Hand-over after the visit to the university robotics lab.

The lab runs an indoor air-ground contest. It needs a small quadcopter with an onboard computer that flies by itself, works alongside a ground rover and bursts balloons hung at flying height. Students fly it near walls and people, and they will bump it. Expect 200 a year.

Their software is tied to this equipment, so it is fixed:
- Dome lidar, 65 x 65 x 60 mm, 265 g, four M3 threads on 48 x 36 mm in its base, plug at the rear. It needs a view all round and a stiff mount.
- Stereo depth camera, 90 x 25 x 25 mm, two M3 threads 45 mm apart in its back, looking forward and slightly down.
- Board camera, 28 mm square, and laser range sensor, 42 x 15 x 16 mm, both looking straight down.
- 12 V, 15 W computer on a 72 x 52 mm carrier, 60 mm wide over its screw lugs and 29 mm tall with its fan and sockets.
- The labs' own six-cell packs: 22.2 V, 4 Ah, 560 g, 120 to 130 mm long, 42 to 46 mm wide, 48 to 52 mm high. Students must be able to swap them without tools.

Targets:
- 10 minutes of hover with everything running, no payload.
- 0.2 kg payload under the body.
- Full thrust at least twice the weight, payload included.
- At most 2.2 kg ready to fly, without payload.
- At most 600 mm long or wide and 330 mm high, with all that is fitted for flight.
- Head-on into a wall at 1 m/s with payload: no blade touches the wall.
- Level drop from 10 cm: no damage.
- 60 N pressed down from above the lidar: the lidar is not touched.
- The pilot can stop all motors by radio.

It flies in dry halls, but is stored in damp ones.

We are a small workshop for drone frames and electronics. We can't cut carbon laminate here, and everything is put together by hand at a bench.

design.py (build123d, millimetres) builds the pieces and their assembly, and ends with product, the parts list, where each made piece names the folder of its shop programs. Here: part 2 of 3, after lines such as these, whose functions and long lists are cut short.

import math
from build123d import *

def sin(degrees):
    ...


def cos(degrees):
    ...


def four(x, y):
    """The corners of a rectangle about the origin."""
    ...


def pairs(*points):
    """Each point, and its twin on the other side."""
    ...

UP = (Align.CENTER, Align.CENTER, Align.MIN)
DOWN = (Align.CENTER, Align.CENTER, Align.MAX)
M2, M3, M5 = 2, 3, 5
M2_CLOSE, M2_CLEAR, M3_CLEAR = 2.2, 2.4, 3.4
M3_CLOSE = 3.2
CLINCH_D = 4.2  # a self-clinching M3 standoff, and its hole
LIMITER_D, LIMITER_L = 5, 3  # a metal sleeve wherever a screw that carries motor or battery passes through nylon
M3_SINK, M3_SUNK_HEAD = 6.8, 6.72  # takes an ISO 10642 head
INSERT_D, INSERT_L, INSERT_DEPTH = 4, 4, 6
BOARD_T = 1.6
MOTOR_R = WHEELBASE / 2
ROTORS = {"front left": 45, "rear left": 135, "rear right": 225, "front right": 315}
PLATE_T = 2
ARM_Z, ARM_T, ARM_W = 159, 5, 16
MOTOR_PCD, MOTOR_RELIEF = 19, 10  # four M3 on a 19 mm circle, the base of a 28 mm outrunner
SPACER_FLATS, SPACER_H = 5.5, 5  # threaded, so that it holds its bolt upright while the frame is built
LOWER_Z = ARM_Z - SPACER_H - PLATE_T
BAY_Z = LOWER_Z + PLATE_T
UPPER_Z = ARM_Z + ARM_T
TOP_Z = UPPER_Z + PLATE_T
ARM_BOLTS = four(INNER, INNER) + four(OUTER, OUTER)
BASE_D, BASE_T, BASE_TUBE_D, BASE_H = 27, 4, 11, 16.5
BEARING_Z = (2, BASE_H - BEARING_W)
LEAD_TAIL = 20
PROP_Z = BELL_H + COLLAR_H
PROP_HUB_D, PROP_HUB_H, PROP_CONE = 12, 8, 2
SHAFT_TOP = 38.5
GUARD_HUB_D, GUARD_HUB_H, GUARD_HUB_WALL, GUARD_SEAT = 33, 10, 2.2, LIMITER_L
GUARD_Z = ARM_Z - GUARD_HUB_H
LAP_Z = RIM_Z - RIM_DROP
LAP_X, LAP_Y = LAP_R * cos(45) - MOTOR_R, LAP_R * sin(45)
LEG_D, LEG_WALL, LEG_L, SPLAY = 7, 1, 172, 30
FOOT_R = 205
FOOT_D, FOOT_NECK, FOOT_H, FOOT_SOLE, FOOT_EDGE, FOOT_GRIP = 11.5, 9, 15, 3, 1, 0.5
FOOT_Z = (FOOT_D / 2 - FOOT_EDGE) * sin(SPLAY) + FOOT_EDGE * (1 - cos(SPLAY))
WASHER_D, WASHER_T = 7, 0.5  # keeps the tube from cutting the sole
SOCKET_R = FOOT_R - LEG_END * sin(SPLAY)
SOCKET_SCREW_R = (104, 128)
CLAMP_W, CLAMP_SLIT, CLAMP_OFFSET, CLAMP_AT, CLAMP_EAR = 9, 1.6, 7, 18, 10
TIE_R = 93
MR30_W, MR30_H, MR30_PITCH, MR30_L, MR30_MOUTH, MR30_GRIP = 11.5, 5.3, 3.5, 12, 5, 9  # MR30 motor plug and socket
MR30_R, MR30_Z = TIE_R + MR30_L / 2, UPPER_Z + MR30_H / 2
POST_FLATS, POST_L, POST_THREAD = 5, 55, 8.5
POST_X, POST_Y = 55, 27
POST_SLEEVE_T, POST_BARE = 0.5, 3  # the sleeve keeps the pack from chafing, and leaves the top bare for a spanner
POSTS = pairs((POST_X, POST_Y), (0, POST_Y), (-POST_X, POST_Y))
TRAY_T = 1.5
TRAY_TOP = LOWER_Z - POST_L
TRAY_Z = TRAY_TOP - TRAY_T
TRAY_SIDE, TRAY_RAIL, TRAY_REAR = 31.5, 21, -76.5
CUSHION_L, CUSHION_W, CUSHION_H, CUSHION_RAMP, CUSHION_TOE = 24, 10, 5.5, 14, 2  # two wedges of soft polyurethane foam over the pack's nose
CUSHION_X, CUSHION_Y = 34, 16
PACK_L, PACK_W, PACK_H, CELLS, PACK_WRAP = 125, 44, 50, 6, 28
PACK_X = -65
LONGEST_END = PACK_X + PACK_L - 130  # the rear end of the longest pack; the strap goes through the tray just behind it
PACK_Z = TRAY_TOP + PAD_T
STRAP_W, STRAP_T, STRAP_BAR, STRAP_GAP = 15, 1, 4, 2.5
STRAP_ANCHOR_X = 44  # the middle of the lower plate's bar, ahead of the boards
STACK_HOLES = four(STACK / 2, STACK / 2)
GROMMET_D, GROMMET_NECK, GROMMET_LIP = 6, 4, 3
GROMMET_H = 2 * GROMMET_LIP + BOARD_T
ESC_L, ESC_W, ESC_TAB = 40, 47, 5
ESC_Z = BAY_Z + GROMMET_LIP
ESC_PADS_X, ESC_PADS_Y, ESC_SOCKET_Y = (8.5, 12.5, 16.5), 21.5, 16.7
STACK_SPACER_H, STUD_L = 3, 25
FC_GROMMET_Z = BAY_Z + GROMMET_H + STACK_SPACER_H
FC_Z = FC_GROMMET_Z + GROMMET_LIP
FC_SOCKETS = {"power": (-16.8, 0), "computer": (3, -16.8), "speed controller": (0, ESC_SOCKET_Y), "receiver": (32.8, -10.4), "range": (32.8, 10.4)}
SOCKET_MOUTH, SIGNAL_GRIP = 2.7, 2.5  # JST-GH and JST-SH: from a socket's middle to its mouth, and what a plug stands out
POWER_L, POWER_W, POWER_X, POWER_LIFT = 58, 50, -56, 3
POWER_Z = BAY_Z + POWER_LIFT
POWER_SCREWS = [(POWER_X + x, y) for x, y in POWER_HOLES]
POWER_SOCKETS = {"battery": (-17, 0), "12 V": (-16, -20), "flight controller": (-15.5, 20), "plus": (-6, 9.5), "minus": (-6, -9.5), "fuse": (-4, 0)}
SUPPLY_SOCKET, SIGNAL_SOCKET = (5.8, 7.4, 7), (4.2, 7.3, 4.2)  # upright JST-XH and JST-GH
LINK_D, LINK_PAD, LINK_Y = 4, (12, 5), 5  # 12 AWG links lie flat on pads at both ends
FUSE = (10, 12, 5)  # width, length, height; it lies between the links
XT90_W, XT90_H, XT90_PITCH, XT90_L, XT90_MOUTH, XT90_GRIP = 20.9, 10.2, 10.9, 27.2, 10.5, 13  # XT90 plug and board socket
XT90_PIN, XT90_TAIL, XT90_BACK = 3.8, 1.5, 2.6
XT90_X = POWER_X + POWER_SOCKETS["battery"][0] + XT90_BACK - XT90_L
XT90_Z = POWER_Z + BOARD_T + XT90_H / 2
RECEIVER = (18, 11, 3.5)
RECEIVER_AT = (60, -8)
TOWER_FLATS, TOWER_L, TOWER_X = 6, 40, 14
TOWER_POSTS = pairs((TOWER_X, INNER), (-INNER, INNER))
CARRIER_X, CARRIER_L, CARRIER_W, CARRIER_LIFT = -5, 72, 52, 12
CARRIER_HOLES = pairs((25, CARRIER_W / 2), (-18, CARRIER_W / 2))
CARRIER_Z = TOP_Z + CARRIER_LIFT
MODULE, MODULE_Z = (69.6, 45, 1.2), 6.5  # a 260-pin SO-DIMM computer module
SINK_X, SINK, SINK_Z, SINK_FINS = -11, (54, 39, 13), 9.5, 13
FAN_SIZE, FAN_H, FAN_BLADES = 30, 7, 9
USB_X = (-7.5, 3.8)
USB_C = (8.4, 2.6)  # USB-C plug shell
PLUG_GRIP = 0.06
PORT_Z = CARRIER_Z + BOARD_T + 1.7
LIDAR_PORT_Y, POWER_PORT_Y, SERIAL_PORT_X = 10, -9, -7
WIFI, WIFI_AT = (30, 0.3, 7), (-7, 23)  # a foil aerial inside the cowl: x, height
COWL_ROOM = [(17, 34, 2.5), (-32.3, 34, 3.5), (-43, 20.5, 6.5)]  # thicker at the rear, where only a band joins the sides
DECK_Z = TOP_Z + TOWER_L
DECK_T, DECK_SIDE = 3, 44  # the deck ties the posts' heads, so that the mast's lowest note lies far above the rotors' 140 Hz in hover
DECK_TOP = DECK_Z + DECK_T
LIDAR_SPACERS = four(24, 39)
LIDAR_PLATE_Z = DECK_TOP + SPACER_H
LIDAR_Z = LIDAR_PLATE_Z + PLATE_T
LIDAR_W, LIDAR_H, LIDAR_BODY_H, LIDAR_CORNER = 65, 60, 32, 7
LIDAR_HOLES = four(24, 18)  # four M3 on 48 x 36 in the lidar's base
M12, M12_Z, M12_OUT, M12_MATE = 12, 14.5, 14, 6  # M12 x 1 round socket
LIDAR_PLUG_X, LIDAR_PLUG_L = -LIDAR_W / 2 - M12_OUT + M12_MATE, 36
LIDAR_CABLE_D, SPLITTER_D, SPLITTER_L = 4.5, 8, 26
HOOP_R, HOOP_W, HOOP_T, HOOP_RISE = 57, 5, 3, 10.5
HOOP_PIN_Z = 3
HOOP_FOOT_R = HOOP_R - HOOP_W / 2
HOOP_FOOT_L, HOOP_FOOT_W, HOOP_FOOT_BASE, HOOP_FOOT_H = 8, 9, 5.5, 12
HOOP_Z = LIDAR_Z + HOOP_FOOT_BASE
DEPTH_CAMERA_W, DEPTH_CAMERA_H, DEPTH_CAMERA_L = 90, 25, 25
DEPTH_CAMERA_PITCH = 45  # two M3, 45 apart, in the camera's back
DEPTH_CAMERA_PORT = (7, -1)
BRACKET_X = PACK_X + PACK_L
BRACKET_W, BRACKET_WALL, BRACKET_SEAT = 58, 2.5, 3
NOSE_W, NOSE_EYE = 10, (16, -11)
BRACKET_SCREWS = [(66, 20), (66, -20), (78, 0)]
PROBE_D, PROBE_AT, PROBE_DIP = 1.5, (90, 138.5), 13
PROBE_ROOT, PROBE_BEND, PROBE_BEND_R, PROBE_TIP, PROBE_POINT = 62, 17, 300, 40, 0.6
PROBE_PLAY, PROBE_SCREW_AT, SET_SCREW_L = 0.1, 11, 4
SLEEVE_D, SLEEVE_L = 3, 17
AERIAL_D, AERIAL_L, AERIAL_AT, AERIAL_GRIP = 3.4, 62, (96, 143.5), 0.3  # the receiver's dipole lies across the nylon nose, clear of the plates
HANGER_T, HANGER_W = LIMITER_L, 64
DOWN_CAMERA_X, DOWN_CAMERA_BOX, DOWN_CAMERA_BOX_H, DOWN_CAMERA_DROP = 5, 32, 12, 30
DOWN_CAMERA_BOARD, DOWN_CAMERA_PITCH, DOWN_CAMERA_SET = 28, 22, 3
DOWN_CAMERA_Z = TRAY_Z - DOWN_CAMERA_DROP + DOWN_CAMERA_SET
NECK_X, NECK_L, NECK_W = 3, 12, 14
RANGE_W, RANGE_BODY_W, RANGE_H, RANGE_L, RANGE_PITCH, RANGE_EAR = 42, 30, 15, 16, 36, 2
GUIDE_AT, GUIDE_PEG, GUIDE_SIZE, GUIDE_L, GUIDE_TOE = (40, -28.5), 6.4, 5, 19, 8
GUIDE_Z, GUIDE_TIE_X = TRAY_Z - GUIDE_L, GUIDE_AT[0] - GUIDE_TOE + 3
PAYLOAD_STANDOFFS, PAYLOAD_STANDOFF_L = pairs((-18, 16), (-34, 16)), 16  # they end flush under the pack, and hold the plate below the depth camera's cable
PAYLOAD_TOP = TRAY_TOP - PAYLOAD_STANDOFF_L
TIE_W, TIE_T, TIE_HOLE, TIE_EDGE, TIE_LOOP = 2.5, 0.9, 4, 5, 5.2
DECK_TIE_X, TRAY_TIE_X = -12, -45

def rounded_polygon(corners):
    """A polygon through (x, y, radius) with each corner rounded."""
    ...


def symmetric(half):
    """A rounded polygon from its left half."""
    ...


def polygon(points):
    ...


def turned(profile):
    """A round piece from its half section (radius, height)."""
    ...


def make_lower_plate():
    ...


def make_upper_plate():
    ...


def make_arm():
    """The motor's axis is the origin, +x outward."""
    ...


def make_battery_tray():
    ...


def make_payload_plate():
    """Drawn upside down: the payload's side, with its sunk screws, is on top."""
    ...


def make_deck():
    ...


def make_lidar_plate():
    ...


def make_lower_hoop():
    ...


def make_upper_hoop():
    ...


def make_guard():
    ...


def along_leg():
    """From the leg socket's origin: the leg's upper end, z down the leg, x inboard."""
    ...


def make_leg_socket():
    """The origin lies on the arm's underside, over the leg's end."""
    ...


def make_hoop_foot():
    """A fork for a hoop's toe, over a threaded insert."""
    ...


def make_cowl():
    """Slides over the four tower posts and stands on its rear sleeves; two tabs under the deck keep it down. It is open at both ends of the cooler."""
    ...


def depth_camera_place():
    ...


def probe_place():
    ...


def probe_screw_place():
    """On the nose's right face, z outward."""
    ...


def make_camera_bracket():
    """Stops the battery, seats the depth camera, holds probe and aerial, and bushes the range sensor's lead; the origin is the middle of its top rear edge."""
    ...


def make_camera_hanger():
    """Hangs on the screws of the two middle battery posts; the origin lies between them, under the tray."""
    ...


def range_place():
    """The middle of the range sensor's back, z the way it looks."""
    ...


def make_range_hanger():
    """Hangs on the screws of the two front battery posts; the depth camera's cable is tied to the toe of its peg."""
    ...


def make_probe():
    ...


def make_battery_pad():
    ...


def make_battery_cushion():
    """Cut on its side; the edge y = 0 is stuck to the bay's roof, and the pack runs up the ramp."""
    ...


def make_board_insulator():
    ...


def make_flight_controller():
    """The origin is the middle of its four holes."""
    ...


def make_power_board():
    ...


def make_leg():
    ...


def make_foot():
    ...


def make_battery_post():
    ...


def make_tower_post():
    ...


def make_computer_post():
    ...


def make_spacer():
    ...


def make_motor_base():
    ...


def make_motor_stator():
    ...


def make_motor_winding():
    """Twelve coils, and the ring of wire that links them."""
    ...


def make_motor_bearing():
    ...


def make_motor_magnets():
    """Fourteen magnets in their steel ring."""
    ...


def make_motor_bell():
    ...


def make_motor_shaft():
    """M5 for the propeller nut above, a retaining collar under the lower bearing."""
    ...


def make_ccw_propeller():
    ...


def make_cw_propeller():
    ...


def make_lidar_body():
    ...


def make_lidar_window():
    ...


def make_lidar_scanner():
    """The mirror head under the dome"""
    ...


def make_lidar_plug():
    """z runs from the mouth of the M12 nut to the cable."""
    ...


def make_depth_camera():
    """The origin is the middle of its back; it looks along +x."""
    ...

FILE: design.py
def make_depth_camera_window():
    with BuildPart() as window:
        with BuildSketch(Plane.YZ.offset(DEPTH_CAMERA_L - 1.5)):
            RectangleRounded(DEPTH_CAMERA_W - 4, DEPTH_CAMERA_H - 4, 7)
        extrude(amount=1.3)
        with BuildSketch(Plane.YZ.offset(DEPTH_CAMERA_L)):
            with Locations((-32.5, 0), (-11.5, 0), (17.5, 0), (32.5, 0)):
                Circle(4.5)
        extrude(amount=-0.8, mode=Mode.SUBTRACT)
    return window.part


def make_down_camera():
    """A board camera with an M12 lens; z = 0 is the board's back."""
    lens = Plane.XZ * polygon([(0, -1), (8, -1), (8, -6), (5, -7), (5, -12), (6.3, -12.5), (6.3, -14.5), (4, -14.5), (3.5, -13.5), (0, -14)])
    with BuildPart() as camera:
        with BuildSketch():
            RectangleRounded(DOWN_CAMERA_BOARD, DOWN_CAMERA_BOARD, 2)
            with GridLocations(DOWN_CAMERA_PITCH, DOWN_CAMERA_PITCH, 2, 2):
                Circle(M2_CLEAR / 2, mode=Mode.SUBTRACT)
        extrude(amount=-BOARD_T)
        revolve(lens, Axis.Z)
        with Locations((NECK_X - DOWN_CAMERA_X, 0)):
            Box(8, 4, 4, align=UP)
    return camera.part


def make_range_sensor():
    with BuildPart() as sensor:
        with BuildSketch():
            RectangleRounded(RANGE_H, RANGE_BODY_W, 2)
        extrude(amount=RANGE_L)
        with BuildSketch():
            SlotOverall(RANGE_W, 7, rotation=90)
            with GridLocations(0, RANGE_PITCH, 1, 2):
                Circle(M2_CLEAR / 2, mode=Mode.SUBTRACT)
        extrude(amount=RANGE_EAR)
        with Locations((0, 7, RANGE_L), (0, -7, RANGE_L)):
            Cone(4, 5.5, 2, align=DOWN, mode=Mode.SUBTRACT)
    return sensor.part


# Bought: computer, speed controller, receiver, battery

def make_computer_carrier():
    """z = 0 is the carrier's underside."""
    front, rear, side = CARRIER_X + CARRIER_L / 2, CARRIER_X - CARRIER_L / 2, CARRIER_W / 2
    outline = symmetric([(front, side, 0), (rear + 6, side, 0), (rear, side - 6, 0)])
    with BuildPart() as carrier:
        with BuildSketch():
            add(outline)
            with Locations(*CARRIER_HOLES):
                Circle(3.8)
                Circle(M3_CLOSE / 2, mode=Mode.SUBTRACT)
        extrude(amount=BOARD_T)
        with Locations((CARRIER_X, 5 - MODULE[1] / 2, BOARD_T)):
            Box(MODULE[0] - 2, 7, MODULE_Z - BOARD_T, align=UP)
        with Locations(*[(x, side - 3.6, BOARD_T) for x in USB_X]):
            Box(9.2, 7.2, 3.4, align=UP)
        with BuildSketch(Plane.XZ.offset(-side)):
            with Locations(*[(x, PORT_Z - CARRIER_Z) for x in USB_X]):
                SlotOverall(*USB_C)
        extrude(amount=6.5, mode=Mode.SUBTRACT)
        with Locations((front - 3, LIDAR_PORT_Y, BOARD_T)):
            Box(6, 13, 3.4, align=UP)
        with Locations((front - 2, LIDAR_PORT_Y, PORT_Z - CARRIER_Z)):
            Box(4, 11, 2.2, mode=Mode.SUBTRACT)
        with Locations((rear + 4, POWER_PORT_Y), (SERIAL_PORT_X, 2.5 - side)):
            Box(8, 5, 4.4, align=DOWN)
        with Locations((rear + 2, POWER_PORT_Y, -2.2)):
            Box(4, 3.6, 3, mode=Mode.SUBTRACT)
    return carrier.part


def make_computer_module():
    with BuildPart() as module:
        with Locations((CARRIER_X, 0, MODULE_Z)):
            Box(*MODULE, align=UP)
        with Locations((SINK_X, 0, SINK_Z)):
            Box(20, 20, SINK_Z - MODULE_Z, align=DOWN)
            with Locations(*four(17, 8)):
                Box(9, 12, SINK_Z - MODULE_Z, align=DOWN)
    return module.part


def make_computer_heat_sink():
    length, width, height = SINK
    with BuildPart() as sink:
        with Locations((SINK_X, 0, SINK_Z)):
            Box(length, width, 2.5, align=UP)
            with GridLocations(0, (width - 0.8) / (SINK_FINS - 1), 1, SINK_FINS):
                Box(length, 0.8, height, align=UP)
        with Locations((SINK_X, 0, SINK_Z + height - FAN_H + 2)):
            Box(FAN_SIZE, FAN_SIZE, FAN_H, align=UP, mode=Mode.SUBTRACT)
    return sink.part


def make_computer_fan():
    with BuildPart() as fan:
        with Locations((SINK_X, 0, SINK_Z + SINK[2] - FAN_H + 2)):
            Box(FAN_SIZE, FAN_SIZE, FAN_H, align=UP)
            Cylinder(FAN_SIZE / 2 - 1, FAN_H, align=UP, mode=Mode.SUBTRACT)
            Cylinder(6, FAN_H - 0.5, align=UP)
            Box(FAN_SIZE - 1, 2, 0.8, align=UP)
            with Locations((0, 0, FAN_H / 2 + 0.3)):
                with PolarLocations(9.2, FAN_BLADES):
                    Box(8, 5.5, 0.5, rotation=(40, 0, 0))
    return fan.part


def make_speed_controller():
    """Four bridges on one board; z = 0 is the board's underside."""
    with BuildPart() as controller:
        with BuildSketch():
            RectangleRounded(ESC_L, ESC_W, 2)
            with Locations((-ESC_L / 2, 0)):
                RectangleRounded(2 * ESC_TAB, 18, 1)
            with Locations(*STACK_HOLES):
                Circle(GROMMET_NECK / 2, mode=Mode.SUBTRACT)
        extrude(amount=BOARD_T)
        with GridLocations(5.8, 6.4, 4, 6):
            Box(4.8, 5.6, 1, align=DOWN)
        with Locations((0, 0, BOARD_T)):
            with Locations(*four(6.5, 5), *four(6.5, 12)):
                Box(5, 5, 1, align=UP)
            with Locations(*[place for x in ESC_PADS_X for place in four(x, ESC_PADS_Y)]):
                Box(2.8, 3.4, 0.2, align=UP)
            with Locations((0, ESC_SOCKET_Y)):
                Box(7.8, 2 * SOCKET_MOUTH, 3, align=UP)
    return controller.part


def make_receiver():
    length, width, height = RECEIVER
    with BuildPart() as receiver:
        Box(length, width, height - 1, align=UP)
        with Locations((length / 2 - 3, 0)):
            Cylinder(1.2, height, align=UP)
        with Locations((-2, 0)):
            Box(8, 8, height, align=UP)
    return receiver.part


def make_receiver_aerial():
    """A sleeve dipole in a rubber jacket; its lead enters at z = 0."""
    r = AERIAL_D / 2
    return turned([(0, 0), (r - 0.6, 0), (r, 2), (r, AERIAL_L - 2), (r - 0.6, AERIAL_L), (0, AERIAL_L)])


def make_wifi_aerial():
    with BuildPart() as foil:
        Box(*WIFI, align=(Align.CENTER, Align.MIN, Align.CENTER))
    return foil.part


def make_battery():
    """Six pouch cells, wrapped at the lead end; the origin is the middle of its lower rear edge."""
    cell = PACK_H / CELLS
    with BuildPart() as pack:
        with BuildSketch(Plane.YZ.offset(PACK_WRAP)):
            with Locations(*[(0, (k + 0.5) * cell) for k in range(CELLS)]):
                RectangleRounded(PACK_W - 0.6, cell, 2.6)
        extrude(amount=PACK_L - PACK_WRAP)
        with BuildSketch(Plane.XZ):
            RectangleRounded(PACK_L, PACK_H, 2.5, align=(Align.MIN, Align.MIN))
        extrude(amount=PACK_W, both=True, mode=Mode.INTERSECT)
        with BuildSketch(Plane.YZ):
            RectangleRounded(PACK_W, PACK_H, 3, align=(Align.CENTER, Align.MIN))
        extrude(amount=PACK_WRAP)
        fillet(pack.edges().group_by(Axis.X)[0], 1.5)
    return pack.part


def make_battery_strap():
    """Hook-and-loop tape: fast round a bar of the lower plate, it runs back over the pack and down its end, round the tray's bar, and closes on itself.
    Pulled tight, it draws the pack down on the pad and forward against the nose bracket"""
    t, top = STRAP_T, PACK_Z + PACK_H
    bar_rear, bar_front = STRAP_ANCHOR_X - STRAP_BAR / 2, STRAP_ANCHOR_X + STRAP_BAR / 2

    def down(z, layers):
        """A point behind the pack, where the strap slants from the pack's upper edge to the tray's slot."""
        return PACK_X - (PACK_X - LONGEST_END) * (top - z) / (top - TRAY_TOP) - layers * t, z

    outside = [(bar_front + t, BAY_Z + t), (bar_rear - t, BAY_Z + t), (bar_rear - t, LOWER_Z), (bar_rear - 30, top + t), (PACK_X - t, top + t),
               down(top - 15, 1), down(top - 15, 2), down(TRAY_TOP + 7, 2), (TRAY_REAR - t, TRAY_TOP + 0.6), (TRAY_REAR - t, TRAY_Z - t),
               (LONGEST_END, TRAY_Z - t), (LONGEST_END, TRAY_TOP), (PACK_X, top), (bar_rear - 30, top), (bar_rear - t, LOWER_Z - t), (bar_front + t, LOWER_Z - t)]
    eyes = [[(bar_rear, LOWER_Z), (bar_front, LOWER_Z), (bar_front, BAY_Z), (bar_rear, BAY_Z)],
            [(TRAY_REAR, TRAY_Z), (LONGEST_END - t, TRAY_Z), down(TRAY_TOP, 1), down(TRAY_TOP + 6.5, 1), (TRAY_REAR, TRAY_TOP + 0.2)]]
    band, holes = polygon(outside), [polygon(eye) for eye in eyes]
    with BuildPart() as strap:
        with BuildSketch(Plane.XZ):
            add(band)
            add(holes, mode=Mode.SUBTRACT)
        extrude(amount=STRAP_W / 2, both=True)
    return strap.part


# Bought: plugs and small parts

def keyed_outline(width, height, less=0):
    """The section of an XT90 or MR30 housing; two cut corners let it mate one way only."""
    half, high, key = width / 2 - less, height / 2 - less, height / 4
    return Plane.YZ * polygon([(-half, -high), (half - key, -high), (half, key - high), (half, high - key), (half - key, high), (-half, high)])


def keyed_socket(width, height, length, depth, pins):
    """The origin is the middle of its mouth, which looks along -x."""
    shell, mouth = keyed_outline(width, height), keyed_outline(width, height, 0.8)
    with BuildPart() as socket:
        extrude(shell, length, dir=(1, 0, 0))
        extrude(mouth, depth, dir=(1, 0, 0), mode=Mode.SUBTRACT)
        with Locations(*[(depth, y) for y in pins]):
            Cylinder(0.2 * height, 1.6 * depth, rotation=(0, 90, 0))
    return socket.part


def keyed_plug(width, height, grip, depth, pins):
    shell, nose = keyed_outline(width, height), keyed_outline(width, height, 0.8 - PLUG_GRIP / 2)
    with BuildPart() as plug:
        extrude(shell, grip, dir=(-1, 0, 0))
        extrude(nose, depth, dir=(1, 0, 0))
        with Locations(*[(depth, y) for y in pins]):
            Cylinder(0.2 * height, 1.8 * depth, rotation=(0, 90, 0), mode=Mode.SUBTRACT)
    return plug.part


def make_battery_socket():
    """Its cut corners mark the XT90's minus pole, toward -y. Its two tails go through the power board, and are cut off short of the insulator."""
    shell = keyed_socket(XT90_W, XT90_H, XT90_L, XT90_MOUTH, (XT90_PITCH / 2, -XT90_PITCH / 2))
    with BuildPart() as socket:
        add(shell, rotation=(180, 0, 0))
        with Locations(*pairs((XT90_L - XT90_BACK, XT90_PITCH / 2))):
            Cylinder(XT90_PIN / 2 - 0.1, XT90_H / 2 + BOARD_T + XT90_TAIL, align=DOWN)
    return socket.part


def make_battery_plug():
    return keyed_plug(XT90_W, XT90_H, XT90_GRIP, XT90_MOUTH, (XT90_PITCH / 2, -XT90_PITCH / 2))


def make_motor_socket():
    return keyed_socket(MR30_W, MR30_H, MR30_L, MR30_MOUTH, (MR30_PITCH, 0, -MR30_PITCH))


def make_motor_plug():
    return keyed_plug(MR30_W, MR30_H, MR30_GRIP, MR30_MOUTH, (MR30_PITCH, 0, -MR30_PITCH))


def make_balance_plug():
    """A seven-pole JST-XH plug in its grip; the lead enters at the origin."""
    with BuildPart() as plug:
        Box(8, 21, 18, align=DOWN)
        chamfer(plug.edges().filter_by(Axis.X).group_by(Axis.Z)[-1], 6)
        Box(5, 9, 2, align=DOWN)
        with Locations((0, 0, -18)):
            Box(5.7, 18, 7, align=DOWN)
    return plug.part


def usb_plug(width, length):
    """The shell points to -z; the grip stands on z = 0."""
    with BuildPart() as plug:
        with BuildSketch():
            RectangleRounded(width, 6, 2)
        extrude(amount=length)
        with BuildSketch():
            SlotOverall(USB_C[0], USB_C[1] + PLUG_GRIP)
        extrude(amount=-6.5)
    return plug.part


def make_usb_plug():
    return usb_plug(10.5, 16)


def make_angled_usb_plug():
    return usb_plug(14, 8)


def block_plug(nose, grip):
    """A keyed plug: its nose points to -z, its grip stands on z = 0."""
    with BuildPart() as plug:
        Box(*grip, align=UP)
        chamfer(plug.edges().group_by(Axis.Z)[-1], 0.8)
        Box(*nose, align=DOWN)
    return plug.part


def make_network_plug():
    return block_plug((2.2 + PLUG_GRIP, 11, 4), (6, 14, 7))


def make_power_plug():
    return block_plug((3 + PLUG_GRIP, 3.6 + PLUG_GRIP, 4), (4.4, 6, 5))


def latching_plug(width, height):
    with BuildPart() as plug:
        Box(height, width, SIGNAL_GRIP, align=UP)
        with Locations((height / 2, 0)):
            Box(0.8, width / 2, SIGNAL_GRIP, align=UP)
    return plug.part


def make_signal_plug():
    return latching_plug(6.3, 3.2)


def make_ribbon_plug():
    return latching_plug(7, 2)


def make_supply_plug():
    return latching_plug(7.3, 4)


def upright_socket(depth, width, height):
    with BuildPart() as socket:
        Box(depth, width, height, align=UP)
        with Locations((0, 0, height)):
            Box(depth - 1.6, width - 1.6, height - 1.5, align=DOWN, mode=Mode.SUBTRACT)
    return socket.part


def make_supply_socket():
    return upright_socket(*SUPPLY_SOCKET)


def make_signal_socket():
    return upright_socket(*SIGNAL_SOCKET)


def make_fuse():
    """Surface-mounted: a body between two end caps."""
    width, length, height = FUSE
    with BuildPart() as fuse:
        with Locations((0, 0, 0.2)):
            Box(width - 0.4, length - 1, height - 0.4, align=UP)
        with GridLocations(0, length - 3, 1, 2):
            Box(width, 3, height, align=UP)
    return fuse.part


def make_lidar_cable_splitter():
    """Moulded on the lidar's cable, where its cores are parted."""
    neck = LIDAR_CABLE_D / 2 + 0.4
    return turned([(0, 0), (neck, 0), (SPLITTER_D / 2, 12), (SPLITTER_D / 2, SPLITTER_L - 2), (neck, SPLITTER_L), (0, SPLITTER_L)])


def make_grommet():
    r, neck, bore = GROMMET_D / 2, GROMMET_NECK / 2, M3 / 2 + 0.05
    half = [(bore, 0), (r - 0.6, 0), (r, 0.6), (r, GROMMET_LIP), (neck, GROMMET_LIP)]
    return turned(half + [(x, GROMMET_H - z) for x, z in reversed(half)])


def tube(outside, bore, length):
    return turned([(bore / 2, 0), (outside / 2, 0), (outside / 2, length), (bore / 2, length)])


def make_board_spacer():
    return tube(GROMMET_D, M3_CLOSE, STACK_SPACER_H)


def make_screw_sleeve():
    return tube(LIMITER_D, M3_CLOSE, LIMITER_L)


def make_post_sleeve():
    with BuildPart() as sleeve:
        with BuildSketch():
            RegularPolygon(POST_FLATS / 2, 6, major_radius=False)
            offset(amount=POST_SLEEVE_T)
            RegularPolygon(POST_FLATS / 2, 6, major_radius=False, mode=Mode.SUBTRACT)
        extrude(amount=POST_L - POST_BARE)
    return sleeve.part


def make_probe_sleeve():
    return tube(SLEEVE_D, PROBE_D, SLEEVE_L)


def make_arm_tie():
    """A cable tie round an arm and the motor's socket."""
    inside = [(-ARM_W / 2, 0), (ARM_W / 2, 0), (ARM_W / 2, ARM_T), (MR30_W / 2, ARM_T + MR30_H), (-MR30_W / 2, ARM_T + MR30_H), (-ARM_W / 2, ARM_T)]
    outside = rounded_polygon([(y + math.copysign(TIE_T, y), z + (TIE_T if z > ARM_T else 0.2 if z else -TIE_T), 0.8) for y, z in inside])
    hole = polygon(inside)
    with BuildPart() as tie:
        with BuildSketch(Plane.YZ):
            add(outside)
            add(hole, mode=Mode.SUBTRACT)
        extrude(amount=TIE_W / 2, both=True)
        with Locations((0, 4, -0.5)):
            Box(4.2, 4.2, 3, align=DOWN)
    return tie.part


def edge_tie(plate):
    """A cable tie through a plate and round a cable beside it; the origin is the plate's lower edge."""
    back, over = math.sqrt(TIE_HOLE ** 2 - TIE_W ** 2) / 2 - TIE_EDGE, (TIE_LOOP - plate) / 2
    under = [(back, 0, 0), (0, 0, 0), (1, -over, 1), (TIE_LOOP, -over, 2)]
    loop = rounded_polygon(under + [(y, plate - z, radius) for y, z, radius in reversed(under)])
    with BuildPart() as tie:
        with BuildSketch(Plane.YZ):
            add(loop)
            offset(amount=TIE_T)
            add(loop, mode=Mode.SUBTRACT)
        extrude(amount=TIE_W / 2, both=True)
        with Locations((0, TIE_LOOP + TIE_T / 2, plate / 2)):
            Box(4, 3.5, 4, align=(Align.CENTER, Align.MIN, Align.CENTER))
    return tie.part


def make_edge_tie():
    return edge_tie(DECK_T)


def make_tray_tie():
    return edge_tie(TRAY_T)


def make_guide_tie():
    """A cable tie round the peg's toe and the depth camera's cable, with its tail left on."""
    with BuildPart() as tie:
        with BuildSketch(Plane.YZ):
            with Locations((-GUIDE_SIZE / 2, 0)):
                SlotCenterToCenter(GUIDE_SIZE, GUIDE_SIZE + 1.8)
                SlotCenterToCenter(GUIDE_SIZE, GUIDE_SIZE, mode=Mode.SUBTRACT)
        extrude(amount=TIE_W / 2, both=True)
        with Locations((0, -GUIDE_SIZE / 2, -GUIDE_SIZE / 2 - 0.4)):
            Box(4, 4, 3.5, align=DOWN)
            with Locations(Pos(0, 0, -1) * Rot(0, 10, 0)):
                Box(2.5, 0.9, 17, align=DOWN)
    return tie.part


# Bought: standard fasteners

def socket_screw(head, key, key_depth):
    """A screw from its half section, with the hexagon socket in its head."""
    section = Plane.XZ * polygon(head)
    with BuildPart() as screw:
        revolve(section, Axis.Z)
        with BuildSketch(Plane.XY.offset(max(z for _, z in head))):
            RegularPolygon(key / 2, 6, major_radius=False)
        extrude(amount=-key_depth, mode=Mode.SUBTRACT)
    return screw.part


def shank(diameter, length):
    return [(0, -length), (diameter / 2 - 0.3, -length), (diameter / 2, 0.3 - length)]


def make_button_screw(length):
    return socket_screw(shank(M3, length) + [(1.5, 0), (2.85, 0), (2.85, 0.25), (2.6, 0.66), (2, 1.25), (1.25, 1.65), (0, 1.65)], 2, 1.1)


def make_flanged_screw(length):
    """ISO 7380-2: the flange spreads the clamping force on nylon."""
    return socket_screw(shank(M3, length) + [(1.5, 0), (3.45, 0), (3.45, 0.7), (2.6, 0.7), (2, 1.3), (1.25, 1.65), (0, 1.65)], 2, 1.1)


def make_countersunk_screw(length):
    return socket_screw(shank(M3, length) + [(1.5, -1.86), (M3_SUNK_HEAD / 2, 0), (0, 0)], 2, 1.1)


def make_cap_screw(length):
    return socket_screw(shank(M2, length) + [(1, 0), (1.9, 0), (1.9, 1.8), (1.75, 2), (0, 2)], 1.5, 1.1)


def make_set_screw(length):
    return socket_screw(shank(M3, length) + [(M3 / 2, 0), (0, 0)], 1.5, 1.5)


def make_stud(length):
    """Self-clinching: its head sinks flush into the plate's far face, z = 0."""
    return turned([(0, 0), (M3 / 2, 0), (M3 / 2, length - 0.35), (M3 / 2 - 0.35, length), (0, length)])


def make_tapping_screw(diameter, length):
    head, height = 0.95 * diameter, 0.83 * diameter
    section = Plane.XZ * polygon([(0, -length), (0.1 * diameter, -length), (diameter / 2, 0.8 * diameter - length), (diameter / 2, 0), (head, 0), (head, 0.58 * height), (0.65 * head, height), (0, height)])
    with BuildPart() as screw:
        revolve(section, Axis.Z)
        with Locations((0, 0, height)):
            Box(diameter, 0.2 * diameter, 0.5 * height, align=DOWN, mode=Mode.SUBTRACT)
            Box(0.2 * diameter, diameter, 0.5 * height, align=DOWN, mode=Mode.SUBTRACT)
    return screw.part


def make_nut(thread, flats, height, collar):
    """A hexagon lock nut; the collar holds its nylon insert."""
    with BuildPart() as nut:
        with BuildSketch():
            RegularPolygon(flats / 2, 6, major_radius=False)
        extrude(amount=height)
        with Locations((0, 0, height)):
            Cone(0.47 * flats, 0.4 * flats, collar, align=UP)
        Cylinder(thread / 2, height + collar, align=UP, mode=Mode.SUBTRACT)
    return nut.part


def make_insert():
    return turned([(M3 / 2, -INSERT_L), (INSERT_D / 2, -INSERT_L), (INSERT_D / 2, 0), (M3 / 2, 0)])


if __name__ == "__main__":
    arm, guard, spacer = make_arm(), make_guard(), make_spacer()
    leg_socket, leg, foot, hoop_foot = make_leg_socket(), make_leg(), make_foot(), make_hoop_foot()
    battery_post, post_sleeve, tower_post, computer_post = make_battery_post(), make_post_sleeve(), make_tower_post(), make_computer_post()
    base, stator, winding, bearing = make_motor_base(), make_motor_stator(), make_motor_winding(), make_motor_bearing()
    magnets, bell, shaft = make_motor_magnets(), make_motor_bell(), make_motor_shaft()
    cw_propeller, ccw_propeller = make_cw_propeller(), make_ccw_propeller()
    grommet, board_spacer, usb, insert = make_grommet(), make_board_spacer(), make_usb_plug(), make_insert()
    arm_tie, screw_sleeve, battery_cushion = make_arm_tie(), make_screw_sleeve(), make_battery_cushion()
    motor_socket, motor_plug, signal_plug, ribbon_plug = make_motor_socket(), make_motor_plug(), make_signal_plug(), make_ribbon_plug()
    m3 = {length: make_button_screw(length) for length in (6, 8, 16, 20)}
    m2, m3_sunk, m3_flanged = make_cap_screw(12), make_countersunk_screw(10), make_flanged_screw(12)
    stud, board_standoff, washer = make_stud(STUD_L), tube(CLINCH_D, M3, PLATE_T + POWER_LIFT), tube(WASHER_D, M3_CLOSE, WASHER_T)
    payload_standoff = tube(CLINCH_D, M3, PAYLOAD_STANDOFF_L)
    tapping_22, tapping_29 = make_tapping_screw(2.2, 6.5), make_tapping_screw(2.9, 9.5)
    m2_nut, m3_nut, m5_nut = make_nut(M2, 4, 1.6, 0.6), make_nut(M3, 5.5, 2.4, 1.6), make_nut(M5, 8, 4.7, 1.5)

    OVER = Rot(180, 0, 0)
    diagonals = [Rot(0, 0, angle) for angle in ROTORS.values()]
    motors = [turn * Pos(MOTOR_R, 0, UPPER_Z) for turn in diagonals]
    propellers = [place * Pos(0, 0, PROP_Z) * Rot(0, 0, angle) for place, angle in zip(motors, (75, 45, 15, 105))]
    sockets = [turn * Pos(SOCKET_R, 0, ARM_Z) for turn in diagonals]
    clamps = [place * along_leg().location * Pos(CLAMP_OFFSET, 0, CLAMP_AT) * Rot(90, 0, 0) for place in sockets]
    feet = [turn * Pos(FOOT_R, 0, FOOT_Z) * Rot(0, -SPLAY, 0) for turn in diagonals]
    hoop_feet = [turn * Pos(HOOP_FOOT_R, 0, LIDAR_Z) for turn in diagonals]
    hoop_pins = [place * Pos(0, 0, HOOP_FOOT_BASE + HOOP_PIN_Z) * Rot(90, 0, 0) for place in hoop_feet]
    hoops = [turn * Pos(0, HOOP_T / 2, HOOP_Z) * Rot(90, 0, 0) for turn in diagonals[:2]]
    computer = Pos(0, 0, CARRIER_Z)
    depth_camera, ranger = depth_camera_place(), range_place()
    camera_plug = depth_camera * Pos(DEPTH_CAMERA_PORT[0], -DEPTH_CAMERA_W / 2, DEPTH_CAMERA_PORT[1]) * Rot(90, 0, 0)
    probe_bow_end = probe_place() * Pos(PROBE_ROOT + PROBE_BEND_R * sin(PROBE_BEND), 0, PROBE_BEND_R * (1 - cos(PROBE_BEND))) * Rot(0, 90 - PROBE_BEND, 0)
    balance_plug = Pos(-120, 10, 110) * Rot(0, 10, 0)
    CARRIER_FRONT, CARRIER_REAR = CARRIER_X + CARRIER_L / 2, CARRIER_X - CARRIER_L / 2
    FC_TOP, POWER_TOP = FC_Z + BOARD_T, POWER_Z + BOARD_T

    def at(places, z):
        return [Pos(x, y, z) for x, y in places]

    def facing(origin, way, up=(0, 0, 1)):
        """A place with z along a way."""
        return Plane(origin=origin, z_dir=way, x_dir=up).location

    def on_controller(socket, way, height=2.1):
        return facing((*FC_SOCKETS[socket], FC_TOP + height), way) * Pos(0, 0, SOCKET_MOUTH)

    def on_power_board(socket, height=0):
        x, y = POWER_SOCKETS[socket]
        return facing((POWER_X + x, y, POWER_TOP + height), (0, 0, 1), (0, 1, 0))

    motor_screws = [place * Rot(0, 0, a) * Pos(MOTOR_PCD / 2, 0, -ARM_T - GUARD_SEAT) for place in motors for a in ROTORS.values()]
    hanger_screws = at(POSTS[:4], TRAY_Z - HANGER_T)
    motor_plugs = [turn * Pos(MR30_R, 0, MR30_Z) * Rot(0, 0, 180) for turn in diagonals]
    signal_plugs = {"power board": on_power_board("flight controller", SIGNAL_SOCKET[2]), "power": on_controller("power", (-1, 0, 0)), "computer": on_controller("computer", (0, -1, 0)),
                    "receiver": on_controller("receiver", (1, 0, 0)), "range": on_controller("range", (1, 0, 0)),
                    "carrier": facing((SERIAL_PORT_X, -CARRIER_W / 2, CARRIER_Z - 2.2), (0, -1, 0), (0, 0, -1))}
    ribbon_plugs = [facing((0, ESC_SOCKET_Y + SOCKET_MOUTH, ESC_Z + BOARD_T + 1.5), (0, 1, 0)), on_controller("speed controller", (0, 1, 0), 1.5)]
    supply_plug = on_power_board("12 V", SUPPLY_SOCKET[2])
    aerial = Pos(AERIAL_AT[0], -AERIAL_L / 2, AERIAL_AT[1]) * Rot(-90, 0, 0)
    wifi_aerial = Pos(WIFI_AT[0], -COWL_ROOM[0][1], TOP_Z + WIFI_AT[1])
    splitter = Pos(-64, 48, 247) * Rot(0, 118, 0)

    assembly = Compound(children=[
        Pos(0, 0, LOWER_Z) * make_lower_plate(),  # Lower plate-1
        Pos(0, 0, UPPER_Z) * make_upper_plate(),  # Upper plate-1
        *[turn * Pos(MOTOR_R, 0, ARM_Z) * arm for turn in diagonals],  # Arm
        *[place * spacer for place in at(ARM_BOLTS, BAY_Z) + at(LIDAR_SPACERS, DECK_TOP)],  # Spacer
        *[place * OVER * m3[20] for place in at(ARM_BOLTS, LOWER_Z)],  # Arm bolt
        *[place * m3_nut for place in at([p for p in ARM_BOLTS if p not in TOWER_POSTS], TOP_Z)],  # Arm nut
        *[turn * Pos(TIE_R, 0, ARM_Z) * arm_tie for turn in diagonals],  # Arm cable tie
        *[place * motor_socket for place in motor_plugs],  # Motor socket
        *[place * motor_plug for place in motor_plugs],  # Motor plug

        *[place * base for place in motors],  # Motor base
        *[place * stator for place in motors],  # Motor stator
        *[place * winding for place in motors],  # Motor winding
        *[place * Pos(0, 0, z) * bearing for z in BEARING_Z for place in motors],  # Motor bearing
        *[place * magnets for place in motors],  # Motor rotor magnets
        *[place * bell for place in motors],  # Motor bell
        *[place * shaft for place in motors],  # Motor shaft
        *[place * cw_propeller for place in propellers[0::2]],  # Propeller CW
        *[place * ccw_propeller for place in propellers[1::2]],  # Propeller CCW
        *[place * Pos(0, 0, PROP_HUB_H) * m5_nut for place in propellers],  # Propeller nut
        *[turn * Pos(MOTOR_R, 0, GUARD_Z) * guard for turn in diagonals],  # Guard
        *[place * screw_sleeve for place in motor_screws + hanger_screws],  # Screw sleeve
        *[place * OVER * m3_flanged for place in motor_screws],  # Motor screw
        *[turn * Pos(MOTOR_R + LAP_X, LAP_Y, GUARD_Z + LAP_Z) * OVER * tapping_29 for turn in diagonals],  # Guard screw

        *[place * leg_socket for place in sockets],  # Leg socket
        *[turn * Pos(r, 0, ARM_Z) * insert for turn in diagonals for r in SOCKET_SCREW_R],  # Socket insert
        *[turn * Pos(r, 0, UPPER_Z - (M3_SINK - M3_SUNK_HEAD) / 2) * m3_sunk for turn in diagonals for r in SOCKET_SCREW_R],  # Socket screw
        *[place * Pos(0, 0, CLAMP_W / 2) * m2 for place in clamps],  # Clamp screw
        *[place * Pos(0, 0, -CLAMP_W / 2) * OVER * Rot(0, 0, 30) * m2_nut for place in clamps],  # Clamp nut
        *[place * Pos(0, 0, FOOT_SOLE + WASHER_T) * leg for place in feet],  # Leg
        *[place * foot for place in feet],  # Foot
        *[place * Pos(0, 0, FOOT_SOLE) * washer for place in feet],  # Foot washer

        *[place * battery_post for place in at(POSTS, TRAY_TOP)],  # Battery post
        *[place * post_sleeve for place in at(POSTS, TRAY_TOP)],  # Post sleeve
        *[place * m3[8] for place in at(POSTS, BAY_Z)] + [place * OVER * m3[8] for place in at(POSTS[4:], TRAY_Z)],  # Post screw
        *[place * OVER * m3_flanged for place in hanger_screws],  # Hanger screw
        Pos(0, 0, TRAY_Z) * make_battery_tray(),  # Battery tray-1
        Pos(0, 0, TRAY_TOP) * make_battery_pad(),  # Battery pad-1
        *[place * OVER * payload_standoff for place in at(PAYLOAD_STANDOFFS, TRAY_TOP)],  # Payload standoff
        Pos(0, 0, PAYLOAD_TOP) * OVER * make_payload_plate(),  # Payload plate-1
        *[place * OVER * m3_sunk for place in at(PAYLOAD_STANDOFFS, PAYLOAD_TOP - PLATE_T + (M3_SINK - M3_SUNK_HEAD) / 2)],  # Payload screw
        *[place * Pos(0, -CUSHION_W / 2, 0) * Rot(-90, 0, 0) * battery_cushion for place in at(pairs((CUSHION_X, CUSHION_Y)), LOWER_Z)],  # Battery cushion
        Pos(PACK_X, 0, PACK_Z) * make_battery(),  # Battery-1
        Pos(0, 0, 0) * make_battery_strap(),  # Battery strap-1
        Pos(XT90_X, 0, XT90_Z) * OVER * make_battery_plug(),  # Battery plug-1
        balance_plug * make_balance_plug(),  # Balance plug-1

        Pos(0, 0, BAY_Z) * make_board_insulator(),  # Board insulator-1
        Pos(POWER_X, 0, POWER_Z) * make_power_board(),  # Power board-1
        Pos(XT90_X, 0, XT90_Z) * make_battery_socket(),  # Battery socket-1
        on_power_board("12 V") * make_supply_socket(),  # Supply socket-1
        on_power_board("flight controller") * make_signal_socket(),  # Signal socket-1
        on_power_board("fuse") * make_fuse(),  # Fuse-1
        *[place * board_standoff for place in at(POWER_SCREWS, LOWER_Z)],  # Board standoff
        *[place * m3[6] for place in at(POWER_SCREWS, POWER_TOP)],  # Board screw
        Pos(0, 0, ESC_Z) * make_speed_controller(),  # Speed controller-1
        Pos(0, 0, FC_Z) * make_flight_controller(),  # Flight controller-1
        *[place * grommet for place in at(STACK_HOLES, BAY_Z) + at(STACK_HOLES, FC_GROMMET_Z)],  # Grommet
        *[place * board_spacer for place in at(STACK_HOLES, BAY_Z + GROMMET_H)],  # Board spacer
        *[place * stud for place in at(STACK_HOLES, LOWER_Z)],  # Stack screw
        *[place * m3_nut for place in at(STACK_HOLES, FC_GROMMET_Z + GROMMET_H)],  # Stack nut
        Pos(*RECEIVER_AT, BAY_Z) * make_receiver(),  # Receiver-1
        aerial * make_receiver_aerial(),  # Receiver aerial-1
        *[place * signal_plug for place in signal_plugs.values()],  # Signal plug
        *[place * ribbon_plug for place in ribbon_plugs],  # Ribbon plug
        supply_plug * make_supply_plug(),  # Supply plug-1

        *[place * tower_post for place in at(TOWER_POSTS, TOP_Z)],  # Tower post
        *[place * OVER * m3[8] for place in at(TOWER_POSTS[:2], UPPER_Z)] + [place * m3[8] for place in at(TOWER_POSTS, DECK_TOP)],  # Tower screw
        *[place * computer_post for place in at(CARRIER_HOLES, TOP_Z)],  # Computer post
        *[place * OVER * m3[6] for place in at(CARRIER_HOLES, UPPER_Z)] + [place * m3[6] for place in at(CARRIER_HOLES, CARRIER_Z + BOARD_T)],  # Computer screw
        computer * make_computer_carrier(),  # Computer carrier-1
        computer * make_computer_module(),  # Computer module-1
        computer * make_computer_heat_sink(),  # Computer heat sink-1
        computer * make_computer_fan(),  # Computer fan-1
        *[Pos(x, CARRIER_W / 2, PORT_Z) * Rot(-90, 0, 0) * usb for x in USB_X],  # USB plug
        Pos(CARRIER_FRONT, LIDAR_PORT_Y, PORT_Z) * Rot(0, 90, 0) * make_network_plug(),  # Network plug-1
        Pos(CARRIER_REAR, POWER_PORT_Y, CARRIER_Z - 2.2) * Rot(0, -90, 0) * make_power_plug(),  # Power plug-1
        Pos(0, 0, TOP_Z) * make_cowl(),  # Cowl-1
        wifi_aerial * make_wifi_aerial(),  # Wi-Fi aerial-1
        Pos(0, 0, DECK_Z) * make_deck(),  # Deck-1

        Pos(0, 0, LIDAR_PLATE_Z) * make_lidar_plate(),  # Lidar plate-1
        *[place * OVER * m3[16] for place in at(LIDAR_SPACERS, DECK_Z)],  # Lidar plate bolt
        *[place * m3_nut for place in at(LIDAR_SPACERS, LIDAR_Z)],  # Lidar plate nut
        Pos(0, 0, LIDAR_Z) * make_lidar_body(),  # Lidar body-1
        Pos(0, 0, LIDAR_Z) * make_lidar_scanner(),  # Lidar mirror head-1
        Pos(0, 0, LIDAR_Z) * make_lidar_window(),  # Lidar window-1
        Pos(LIDAR_PLUG_X, 0, LIDAR_Z + M12_Z) * Rot(0, -90, 0) * make_lidar_plug(),  # Lidar plug-1
        splitter * make_lidar_cable_splitter(),  # Lidar cable splitter-1
        *[place * OVER * m3[6] for place in at(LIDAR_HOLES, LIDAR_PLATE_Z)],  # Lidar screw
        *[place * hoop_foot for place in hoop_feet],  # Hoop foot
        *[place * OVER * insert for place in hoop_feet],  # Hoop foot insert

        *[place * Pos(0, 0, -PLATE_T) * OVER * m3[6] for place in hoop_feet],  # Hoop foot screw
        hoops[0] * make_lower_hoop(),  # Lower hoop-1
        hoops[1] * make_upper_hoop(),  # Upper hoop-1
        *[place * Pos(0, 0, HOOP_FOOT_W / 2) * m2 for place in hoop_pins],  # Hoop screw
        *[place * Pos(0, 0, -HOOP_FOOT_W / 2) * OVER * m2_nut for place in hoop_pins],  # Hoop nut

        Pos(BRACKET_X, 0, LOWER_Z) * make_camera_bracket(),  # Camera bracket-1
        *[place * insert for place in at(BRACKET_SCREWS, LOWER_Z) + [probe_screw_place()]],  # Bracket insert
        *[place * m3[6] for place in at(BRACKET_SCREWS, BAY_Z)],  # Bracket screw
        depth_camera * make_depth_camera(),  # Depth camera-1
        depth_camera * make_depth_camera_window(),  # Depth camera window-1
        *[depth_camera * Pos(-BRACKET_SEAT, side * DEPTH_CAMERA_PITCH / 2, 0) * Rot(0, -90, 0) * m3[6] for side in (1, -1)],  # Depth camera screw
        camera_plug * make_angled_usb_plug(),  # Angled USB plug-1
        probe_place() * make_probe(),  # Probe-1
        probe_screw_place() * Pos(0, 0, SET_SCREW_L - (NOSE_W - PROBE_D) / 2) * make_set_screw(SET_SCREW_L),  # Probe screw-1
        probe_bow_end * Pos(0, 0, 1) * make_probe_sleeve(),  # Probe sleeve-1
        Pos(0, 0, TRAY_Z) * make_camera_hanger(),  # Camera hanger-1
        Pos(DOWN_CAMERA_X, 0, DOWN_CAMERA_Z) * make_down_camera(),  # Down camera-1
        *[Pos(DOWN_CAMERA_X + x, y, DOWN_CAMERA_Z - BOARD_T) * OVER * tapping_22 for x, y in four(DOWN_CAMERA_PITCH / 2, DOWN_CAMERA_PITCH / 2)],  # Down camera screw
        Pos(POST_X, 0, TRAY_Z) * make_range_hanger(),  # Range hanger-1
        ranger * make_range_sensor(),  # Range sensor-1
        *[ranger * Pos(0, side * RANGE_PITCH / 2, RANGE_EAR) * tapping_22 for side in (1, -1)],  # Range sensor screw
        Pos(GUIDE_TIE_X, GUIDE_AT[1], GUIDE_Z) * make_guide_tie(),  # Guide cable tie-1
        Pos(DECK_TIE_X, DECK_SIDE, DECK_Z) * make_edge_tie(),  # Edge cable tie-1
        Pos(TRAY_TIE_X, TRAY_SIDE, TRAY_Z) * make_tray_tie(),  # Tray cable tie-1
    ])

    def copies(name, *numbers):
        """Copies of a piece: the first n, or those from one number to another."""
        first, last = (1, *numbers)[-2:]
        return [f"{name}-{k}" for k in range(first, last + 1)]

    def made(folder, material, finish):
        return {"folder": folder, "material": material, "finish": finish}

    def unit(name, material, finish, grams, **more):
        return {"bought": name, "material": material, "finish": finish, "grams": grams, **more}

    def tapped(start, end, d=M3, pitch=0.5, male=False):
        return {"male": male, "d": d, "pitch": pitch, "from": list(start), "to": list(end)}

    def wire(d, finish, *points):
        """A cable on the frame; a point is (x, y, z), or (x, y, z, dx, dy, dz) with its heading."""
        through = []
        for k, point in enumerate(points):
            before, after = Vector(points[max(k - 1, 0)][:3]), Vector(points[min(k + 1, len(points) - 1)][:3])
            here = Vector(point[:3])
            heading = Vector(point[3:]) if point[3:] else sum((way.normalized() for way in (here - before, after - here) if way.length), Vector())
            through.append(["frame", list(here), list(heading.normalized())])
        return {"d": d, "finish": finish, "through": through}

    def motor_wires(sx, sy, k):
        """One phase: from a pad of the speed controller out of the bay to the socket on the arm, and from the plug on to the motor."""
        def on_arm(radius, across, z):
            return (sx * (radius - across) * cos(45), sy * (radius + across) * sin(45), z)
        lane, pin, heading = 1.8 * (1 - k), MR30_PITCH * (1 - k), (sx, sy, 0)
        return [wire(1.7, "black rubber", (sx * ESC_PADS_X[k], sy * ESC_PADS_Y, ESC_Z + BOARD_T + 1.05, 0, sy, 0), on_arm(46, 13.5 + lane, 160.5), on_arm(64, 13.5 + lane, 164.5),
                     on_arm(76, 6.5 + 1.5 * lane, 166.5), on_arm(MR30_R - MR30_L, pin, MR30_Z) + heading),
                wire(1.7, "black rubber", on_arm(MR30_R + MR30_GRIP, pin, MR30_Z) + heading, on_arm(121, 1.5 * lane, 168) + heading, on_arm(MOTOR_R - LEAD_TAIL, lane, UPPER_Z + 1.4) + heading)]

    def link(pole, finish):
        """Fine-stranded silicone wire; its free length and its S let the speed controller float on its grommets."""
        (x, y), z = POWER_SOCKETS[pole], POWER_TOP + LINK_D / 2
        return wire(LINK_D, finish, (POWER_X + x, y, z, 1, 0, 0), (-41, y, z, 1, 0, 0), (-(ESC_L + ESC_TAB) / 2, math.copysign(LINK_Y, y), z, 1, 0, 0))

    def along(place, z=SIGNAL_GRIP, way=1):
        """A cable's point on the z axis of a place: it leaves a plug, or with way -1 it enters."""
        return (*(place * Pos(0, 0, z)).position, *axis_of(place, way))

    def put(names, way=(0, 0, 1), travel=30, **more):
        return {"put": [names] if isinstance(names, str) else names, "from": list(way), "travel": travel, **more}

    def axis_of(place, way=1):
        """The z axis of a place, as a direction."""
        return list(Plane(place).z_dir * way)

    def each(name, places, way=1, travel=20):
        """Every copy on its own, along the z axis of its place."""
        return [put(f"{name}-{k + 1}", axis_of(place, way), travel) for k, place in enumerate(places)]

    def bolts_with_spacers(name, count, first_spacer):
        """Each bolt comes from below, and its threaded spacer is run down on it at once."""
        return [step for k in range(count) for step in (put(f"{name}-{k + 1}", BELOW), put(f"Spacer-{first_spacer + k}"))]

    def hexagon_standoff(flats, length, grams, depth=None):
        threads = [tapped((0, 0, 0), (0, 0, depth)), tapped((0, 0, length), (0, 0, length - depth))] if depth else [tapped((0, 0, 0), (0, 0, length))]
        return unit(f"hexagon standoff M3 x {length}, {flats} across flats, female at both ends", "aluminium", ANODISED, grams, threads=threads)

    def motor_parts(k):
        return [f"Motor {part}-{k}" for part in ("base", "stator", "winding", "bearing", "rotor magnets", "bell", "shaft")] + [f"Motor bearing-{k + 4}"]

    BELOW = (0, 0, -1)
    FRAME_ALLOY = "aluminium 7075-T6"
    NYLON, WHITE, ANODISED = "#232427 plastic", "#f4f2ee plastic", "black anodised"
    MOTOR = "brushless outrunner motor 2807, 1100 rpm/V, 6S, 30 A, sensorless"
    LIDAR = "360 degree dome lidar 65 x 65 x 60, 9 to 27 V 6.5 W"
    COMPUTER = "Jetson Orin NX computer on a compact carrier with Wi-Fi and fan cooler, 12 V 15 W"
    DEPTH_CAMERA = "stereo depth camera 90 x 25 x 25, USB-C, 5 V 3 W"
    PROPELLER_COPIES = ["Propeller CW-1", "Propeller CCW-1", "Propeller CW-2", "Propeller CCW-2"]
    POWER_BOARD_PARTS = ["Battery socket-1", "Supply socket-1", "Signal socket-1", "Fuse-1"]
    TURNS = dict(zip(ROTORS, (-1, 1, -1, 1)))

    product = {
        "name": "Indoor lidar quadcopter with onboard computer",
        "yearly": 200,
        "pieces": {
            "Lower plate": made("lower_plate", FRAME_ALLOY, ANODISED),
            "Upper plate": made("upper_plate", FRAME_ALLOY, ANODISED),
            "Arm": made("arm", FRAME_ALLOY, ANODISED),
            "Battery tray": made("battery_tray", FRAME_ALLOY, ANODISED),
            "Payload plate": made("payload_plate", FRAME_ALLOY, ANODISED),
            "Deck": made("deck", FRAME_ALLOY, ANODISED),
            "Lidar plate": made("lidar_plate", FRAME_ALLOY, ANODISED),
            "Lower hoop": made("lower_hoop", FRAME_ALLOY, ANODISED),
            "Upper hoop": made("upper_hoop", FRAME_ALLOY, ANODISED),
            "Guard": made("guard", "PA6-GF30", WHITE),
            "Leg socket": made("leg_socket", "PA12", NYLON),
            "Hoop foot": made("hoop_foot", "PA12", NYLON),
            "Cowl": made("cowl", "PA12", "#d6d4cf plastic"),
            "Camera bracket": made("camera_bracket", "PA12", NYLON),
            "Camera hanger": made("camera_hanger", "PA12", NYLON),
            "Range hanger": made("range_hanger", "PA12", NYLON),
            "Probe": made("probe", "stainless spring steel 301", "stainless steel"),
            "Battery pad": made("battery_pad", "rubber EPDM", "black rubber"),
            "Battery cushion": made("battery_cushion", "foam", "black rubber"),
            "Board insulator": made("board_insulator", "PET", "black plastic"),
            "Flight controller": made("flight_controller", "FR4", "#15171a plastic"),
            "Power board": made("power_board", "FR4", "#15171a plastic"),

            "Spacer": hexagon_standoff(SPACER_FLATS, SPACER_H, 0.26),
            "Battery post": hexagon_standoff(POST_FLATS, POST_L, 2.9, POST_THREAD),
            "Tower post": hexagon_standoff(TOWER_FLATS, TOWER_L, 3.05, POST_THREAD),
            "Computer post": hexagon_standoff(POST_FLATS, CARRIER_LIFT, 0.47),
            "Leg": unit(f"roll-wrapped carbon fibre tube {LEG_D} x {LEG_D - 2 * LEG_WALL}, {LEG_L} long", "carbon fibre", "#1c1d20 plastic", 5),
            "Foot": unit(f"rubber ferrule for {LEG_D} mm tube", "rubber EPDM", "black rubber", 1),
            "Screw sleeve": unit(f"knurled compression limiter M3, {LIMITER_D} x {LIMITER_L}", "aluminium", "aluminium", 0.09),

            "Motor base": unit(MOTOR, "aluminium", "#26272a paint", 5.5, threads=[tapped((x, y, 0), (x, y, BASE_T)) for x, y in four(MOTOR_PCD / 2 * cos(45), MOTOR_PCD / 2 * sin(45))]),
            "Motor stator": unit(MOTOR, "steel", "steel", 13),
            "Motor winding": unit(MOTOR, "copper", "copper", 9),
            "Motor bearing": unit(MOTOR, "steel", "steel", 1),
            "Motor rotor magnets": unit(MOTOR, "steel", "steel", 11),
            "Motor bell": unit(MOTOR, "aluminium", "#26272a paint", 4.5),
            "Motor shaft": unit(MOTOR, "steel", "steel", 4, threads=[tapped((0, 0, SHAFT_TOP), (0, 0, PROP_Z + 5), M5, 0.8, male=True)]),
            "Propeller CW": unit("propeller 8 x 4 inch, three blades, clockwise", "PC", "#74787e plastic", 10),
            "Propeller CCW": unit("propeller 8 x 4 inch, three blades, counter-clockwise", "PC", "#74787e plastic", 10),
            "Lidar body": unit(LIDAR, "aluminium", "#b4b6b8 paint", 235, threads=[tapped((x, y, 0), (x, y, 5)) for x, y in LIDAR_HOLES]
                               + [tapped((-LIDAR_W / 2 - M12_OUT, 0, M12_Z), (-LIDAR_W / 2 - 6, 0, M12_Z), M12, 1, male=True)]),
            "Lidar mirror head": unit(LIDAR, "aluminium", "chrome", 24),
            "Lidar window": unit(LIDAR, "PC", "#12506e plastic", 6),
            "Lidar plug": unit("M12 plug, 12 poles, moulded on the lidar cable", "PVC", "#1b1b1d plastic", 12, threads=[tapped((0, 0, 0), (0, 0, M12_MATE), M12, 1)]),
            "Computer carrier": unit(COMPUTER, "FR4", "#15171a plastic", 36),
            "Computer module": unit(COMPUTER, "FR4", "#1d5a36 plastic", 28),
            "Computer heat sink": unit(COMPUTER, "aluminium", ANODISED, 26),
            "Computer fan": unit(COMPUTER, "PBT-GF30", "black plastic", 7),
            "Depth camera": unit(DEPTH_CAMERA, "aluminium", "#c4c7ca paint", 67, threads=[tapped((0, side * DEPTH_CAMERA_PITCH / 2, 0), (4, side * DEPTH_CAMERA_PITCH / 2, 0)) for side in (1, -1)]),
            "Depth camera window": unit(DEPTH_CAMERA, "glass", "#0c0d12 plastic", 5),
            "Down camera": unit("board camera 28 x 28 with M12 lens, USB, 5 V 1 W", "FR4", "black plastic", 11),
            "Range sensor": unit("laser range sensor 42 x 15 x 16, serial, 5 V 0.7 W", "ABS", "#1d2b30 plastic", 5),
            "Speed controller": unit("four-channel brushless speed controller (ESC) 6S, 4 x 45 A, with rpm telemetry", "FR4", "#15171a plastic", 15),
            "Receiver": unit("2.4 GHz radio receiver with U.FL aerial socket, 5 V 0.5 W", "FR4", "#1f3f77 plastic", 1.2),
            "Receiver aerial": unit("2.4 GHz sleeve dipole aerial in a rubber jacket, on a U.FL lead", "rubber", "black rubber", 1),
            "Wi-Fi aerial": unit("self-adhesive foil aerial for Wi-Fi, 30 x 7, on a U.FL lead", "PET", "black plastic", 0.3),
            "Battery": unit("lithium polymer battery 6S 22.2 V 4 Ah 45C, 89 Wh", "aluminium", "#b3bac6 plastic", 560),
            "Battery strap": unit("hook-and-loop strap 15 mm", "fabric", "#a9aeb2 plastic", 2.5),
            "Battery plug": unit("XT90-S anti-spark plug 90 A, on the battery's leads", "PA6", "#e8b818 plastic", 8),
            "Battery socket": unit("XT90PW board socket 90 A", "PA6", "#e8b818 plastic", 7),
            "Motor socket": unit("MR30 socket, 3 poles, 30 A, on the speed controller's leads", "PA6", "black plastic", 0.9),
            "Motor plug": unit("MR30 plug, 3 poles, 30 A, on the motor's leads", "PA6", "black plastic", 0.9),
            "Signal plug": unit("JST-GH plug, 4 poles, crimped on its lead", "PA6", "white plastic", 0.05),
            "Ribbon plug": unit("JST-SH plug, 6 poles, crimped on its ribbon", "PA6", "white plastic", 0.04),
            "Supply plug": unit("JST-XH plug, 2 poles, 3 A, crimped on its leads", "PA6", "white plastic", 0.1),
            "Supply socket": unit("JST-XH board socket, 2 poles, 3 A", "PA6", "white plastic", 0.2),
            "Signal socket": unit("JST-GH board socket, 4 poles", "PA6", "white plastic", 0.1),
            "Fuse": unit("surface-mount fuse 100 A, for 32 V DC or more", "FR4", "white plastic", 1.5),
            "Lidar cable splitter": unit("splitter, moulded on the lidar cable", "PVC", "#1b1b1d plastic", 0.8),
            "Balance plug": unit("JST-XH plug, 7 poles, with grip, on the battery's balance lead", "PA6", "white plastic", 2),
            "USB plug": unit("USB-C plug, moulded on its cable", "PVC", "black plastic", 2.5),
            "Angled USB plug": unit("angled USB-C plug, moulded on its cable", "PVC", "black plastic", 2.5),
            "Network plug": unit("locking plug, 8 poles, for Ethernet and 12 V", "PA6", "black plastic", 1.5),
            "Power plug": unit("locking plug, 2 poles, 5 A", "PA6", "#b3261e plastic", 0.5),
            "Grommet": unit("silicone stack grommet M3", "silicone", "#e0562a plastic", 0.15),
            "Board spacer": unit("nylon spacer 6 x 3.2 x 3", "PA6", "white plastic", 0.07),
            "Post sleeve": unit("heat-shrink sleeve 7 mm", "rubber", "black rubber", 0.6),
            "Probe sleeve": unit("heat-shrink sleeve 3 mm", "rubber", "white plastic", 0.1),
            "Arm cable tie": unit("cable tie 2.5 mm", "PA6", "black plastic", 0.2),
            **{name: unit("cable tie 2.5 mm, short", "PA6", "black plastic", 0.1) for name in ("Edge cable tie", "Tray cable tie")},
            "Guide cable tie": unit("cable tie 2.5 mm, natural", "PA6", "white plastic", 0.2),

            # Every screw that ends in a post, an insert, a motor or a sensor goes in with medium thread lock; all nuts are lock nuts.
            # The rear tower posts, which are nuts of the arm bolts, take the strong grade at the foot, and the deck's screws the weak one.
            **{name: unit("flanged button head screw M3 x 12, steel 10.9, with thread lock", "steel", "blackened steel", 0.9, threads=[tapped((0, 0, 0), (0, 0, -12), male=True)])
               for name in ("Motor screw", "Hanger screw")},
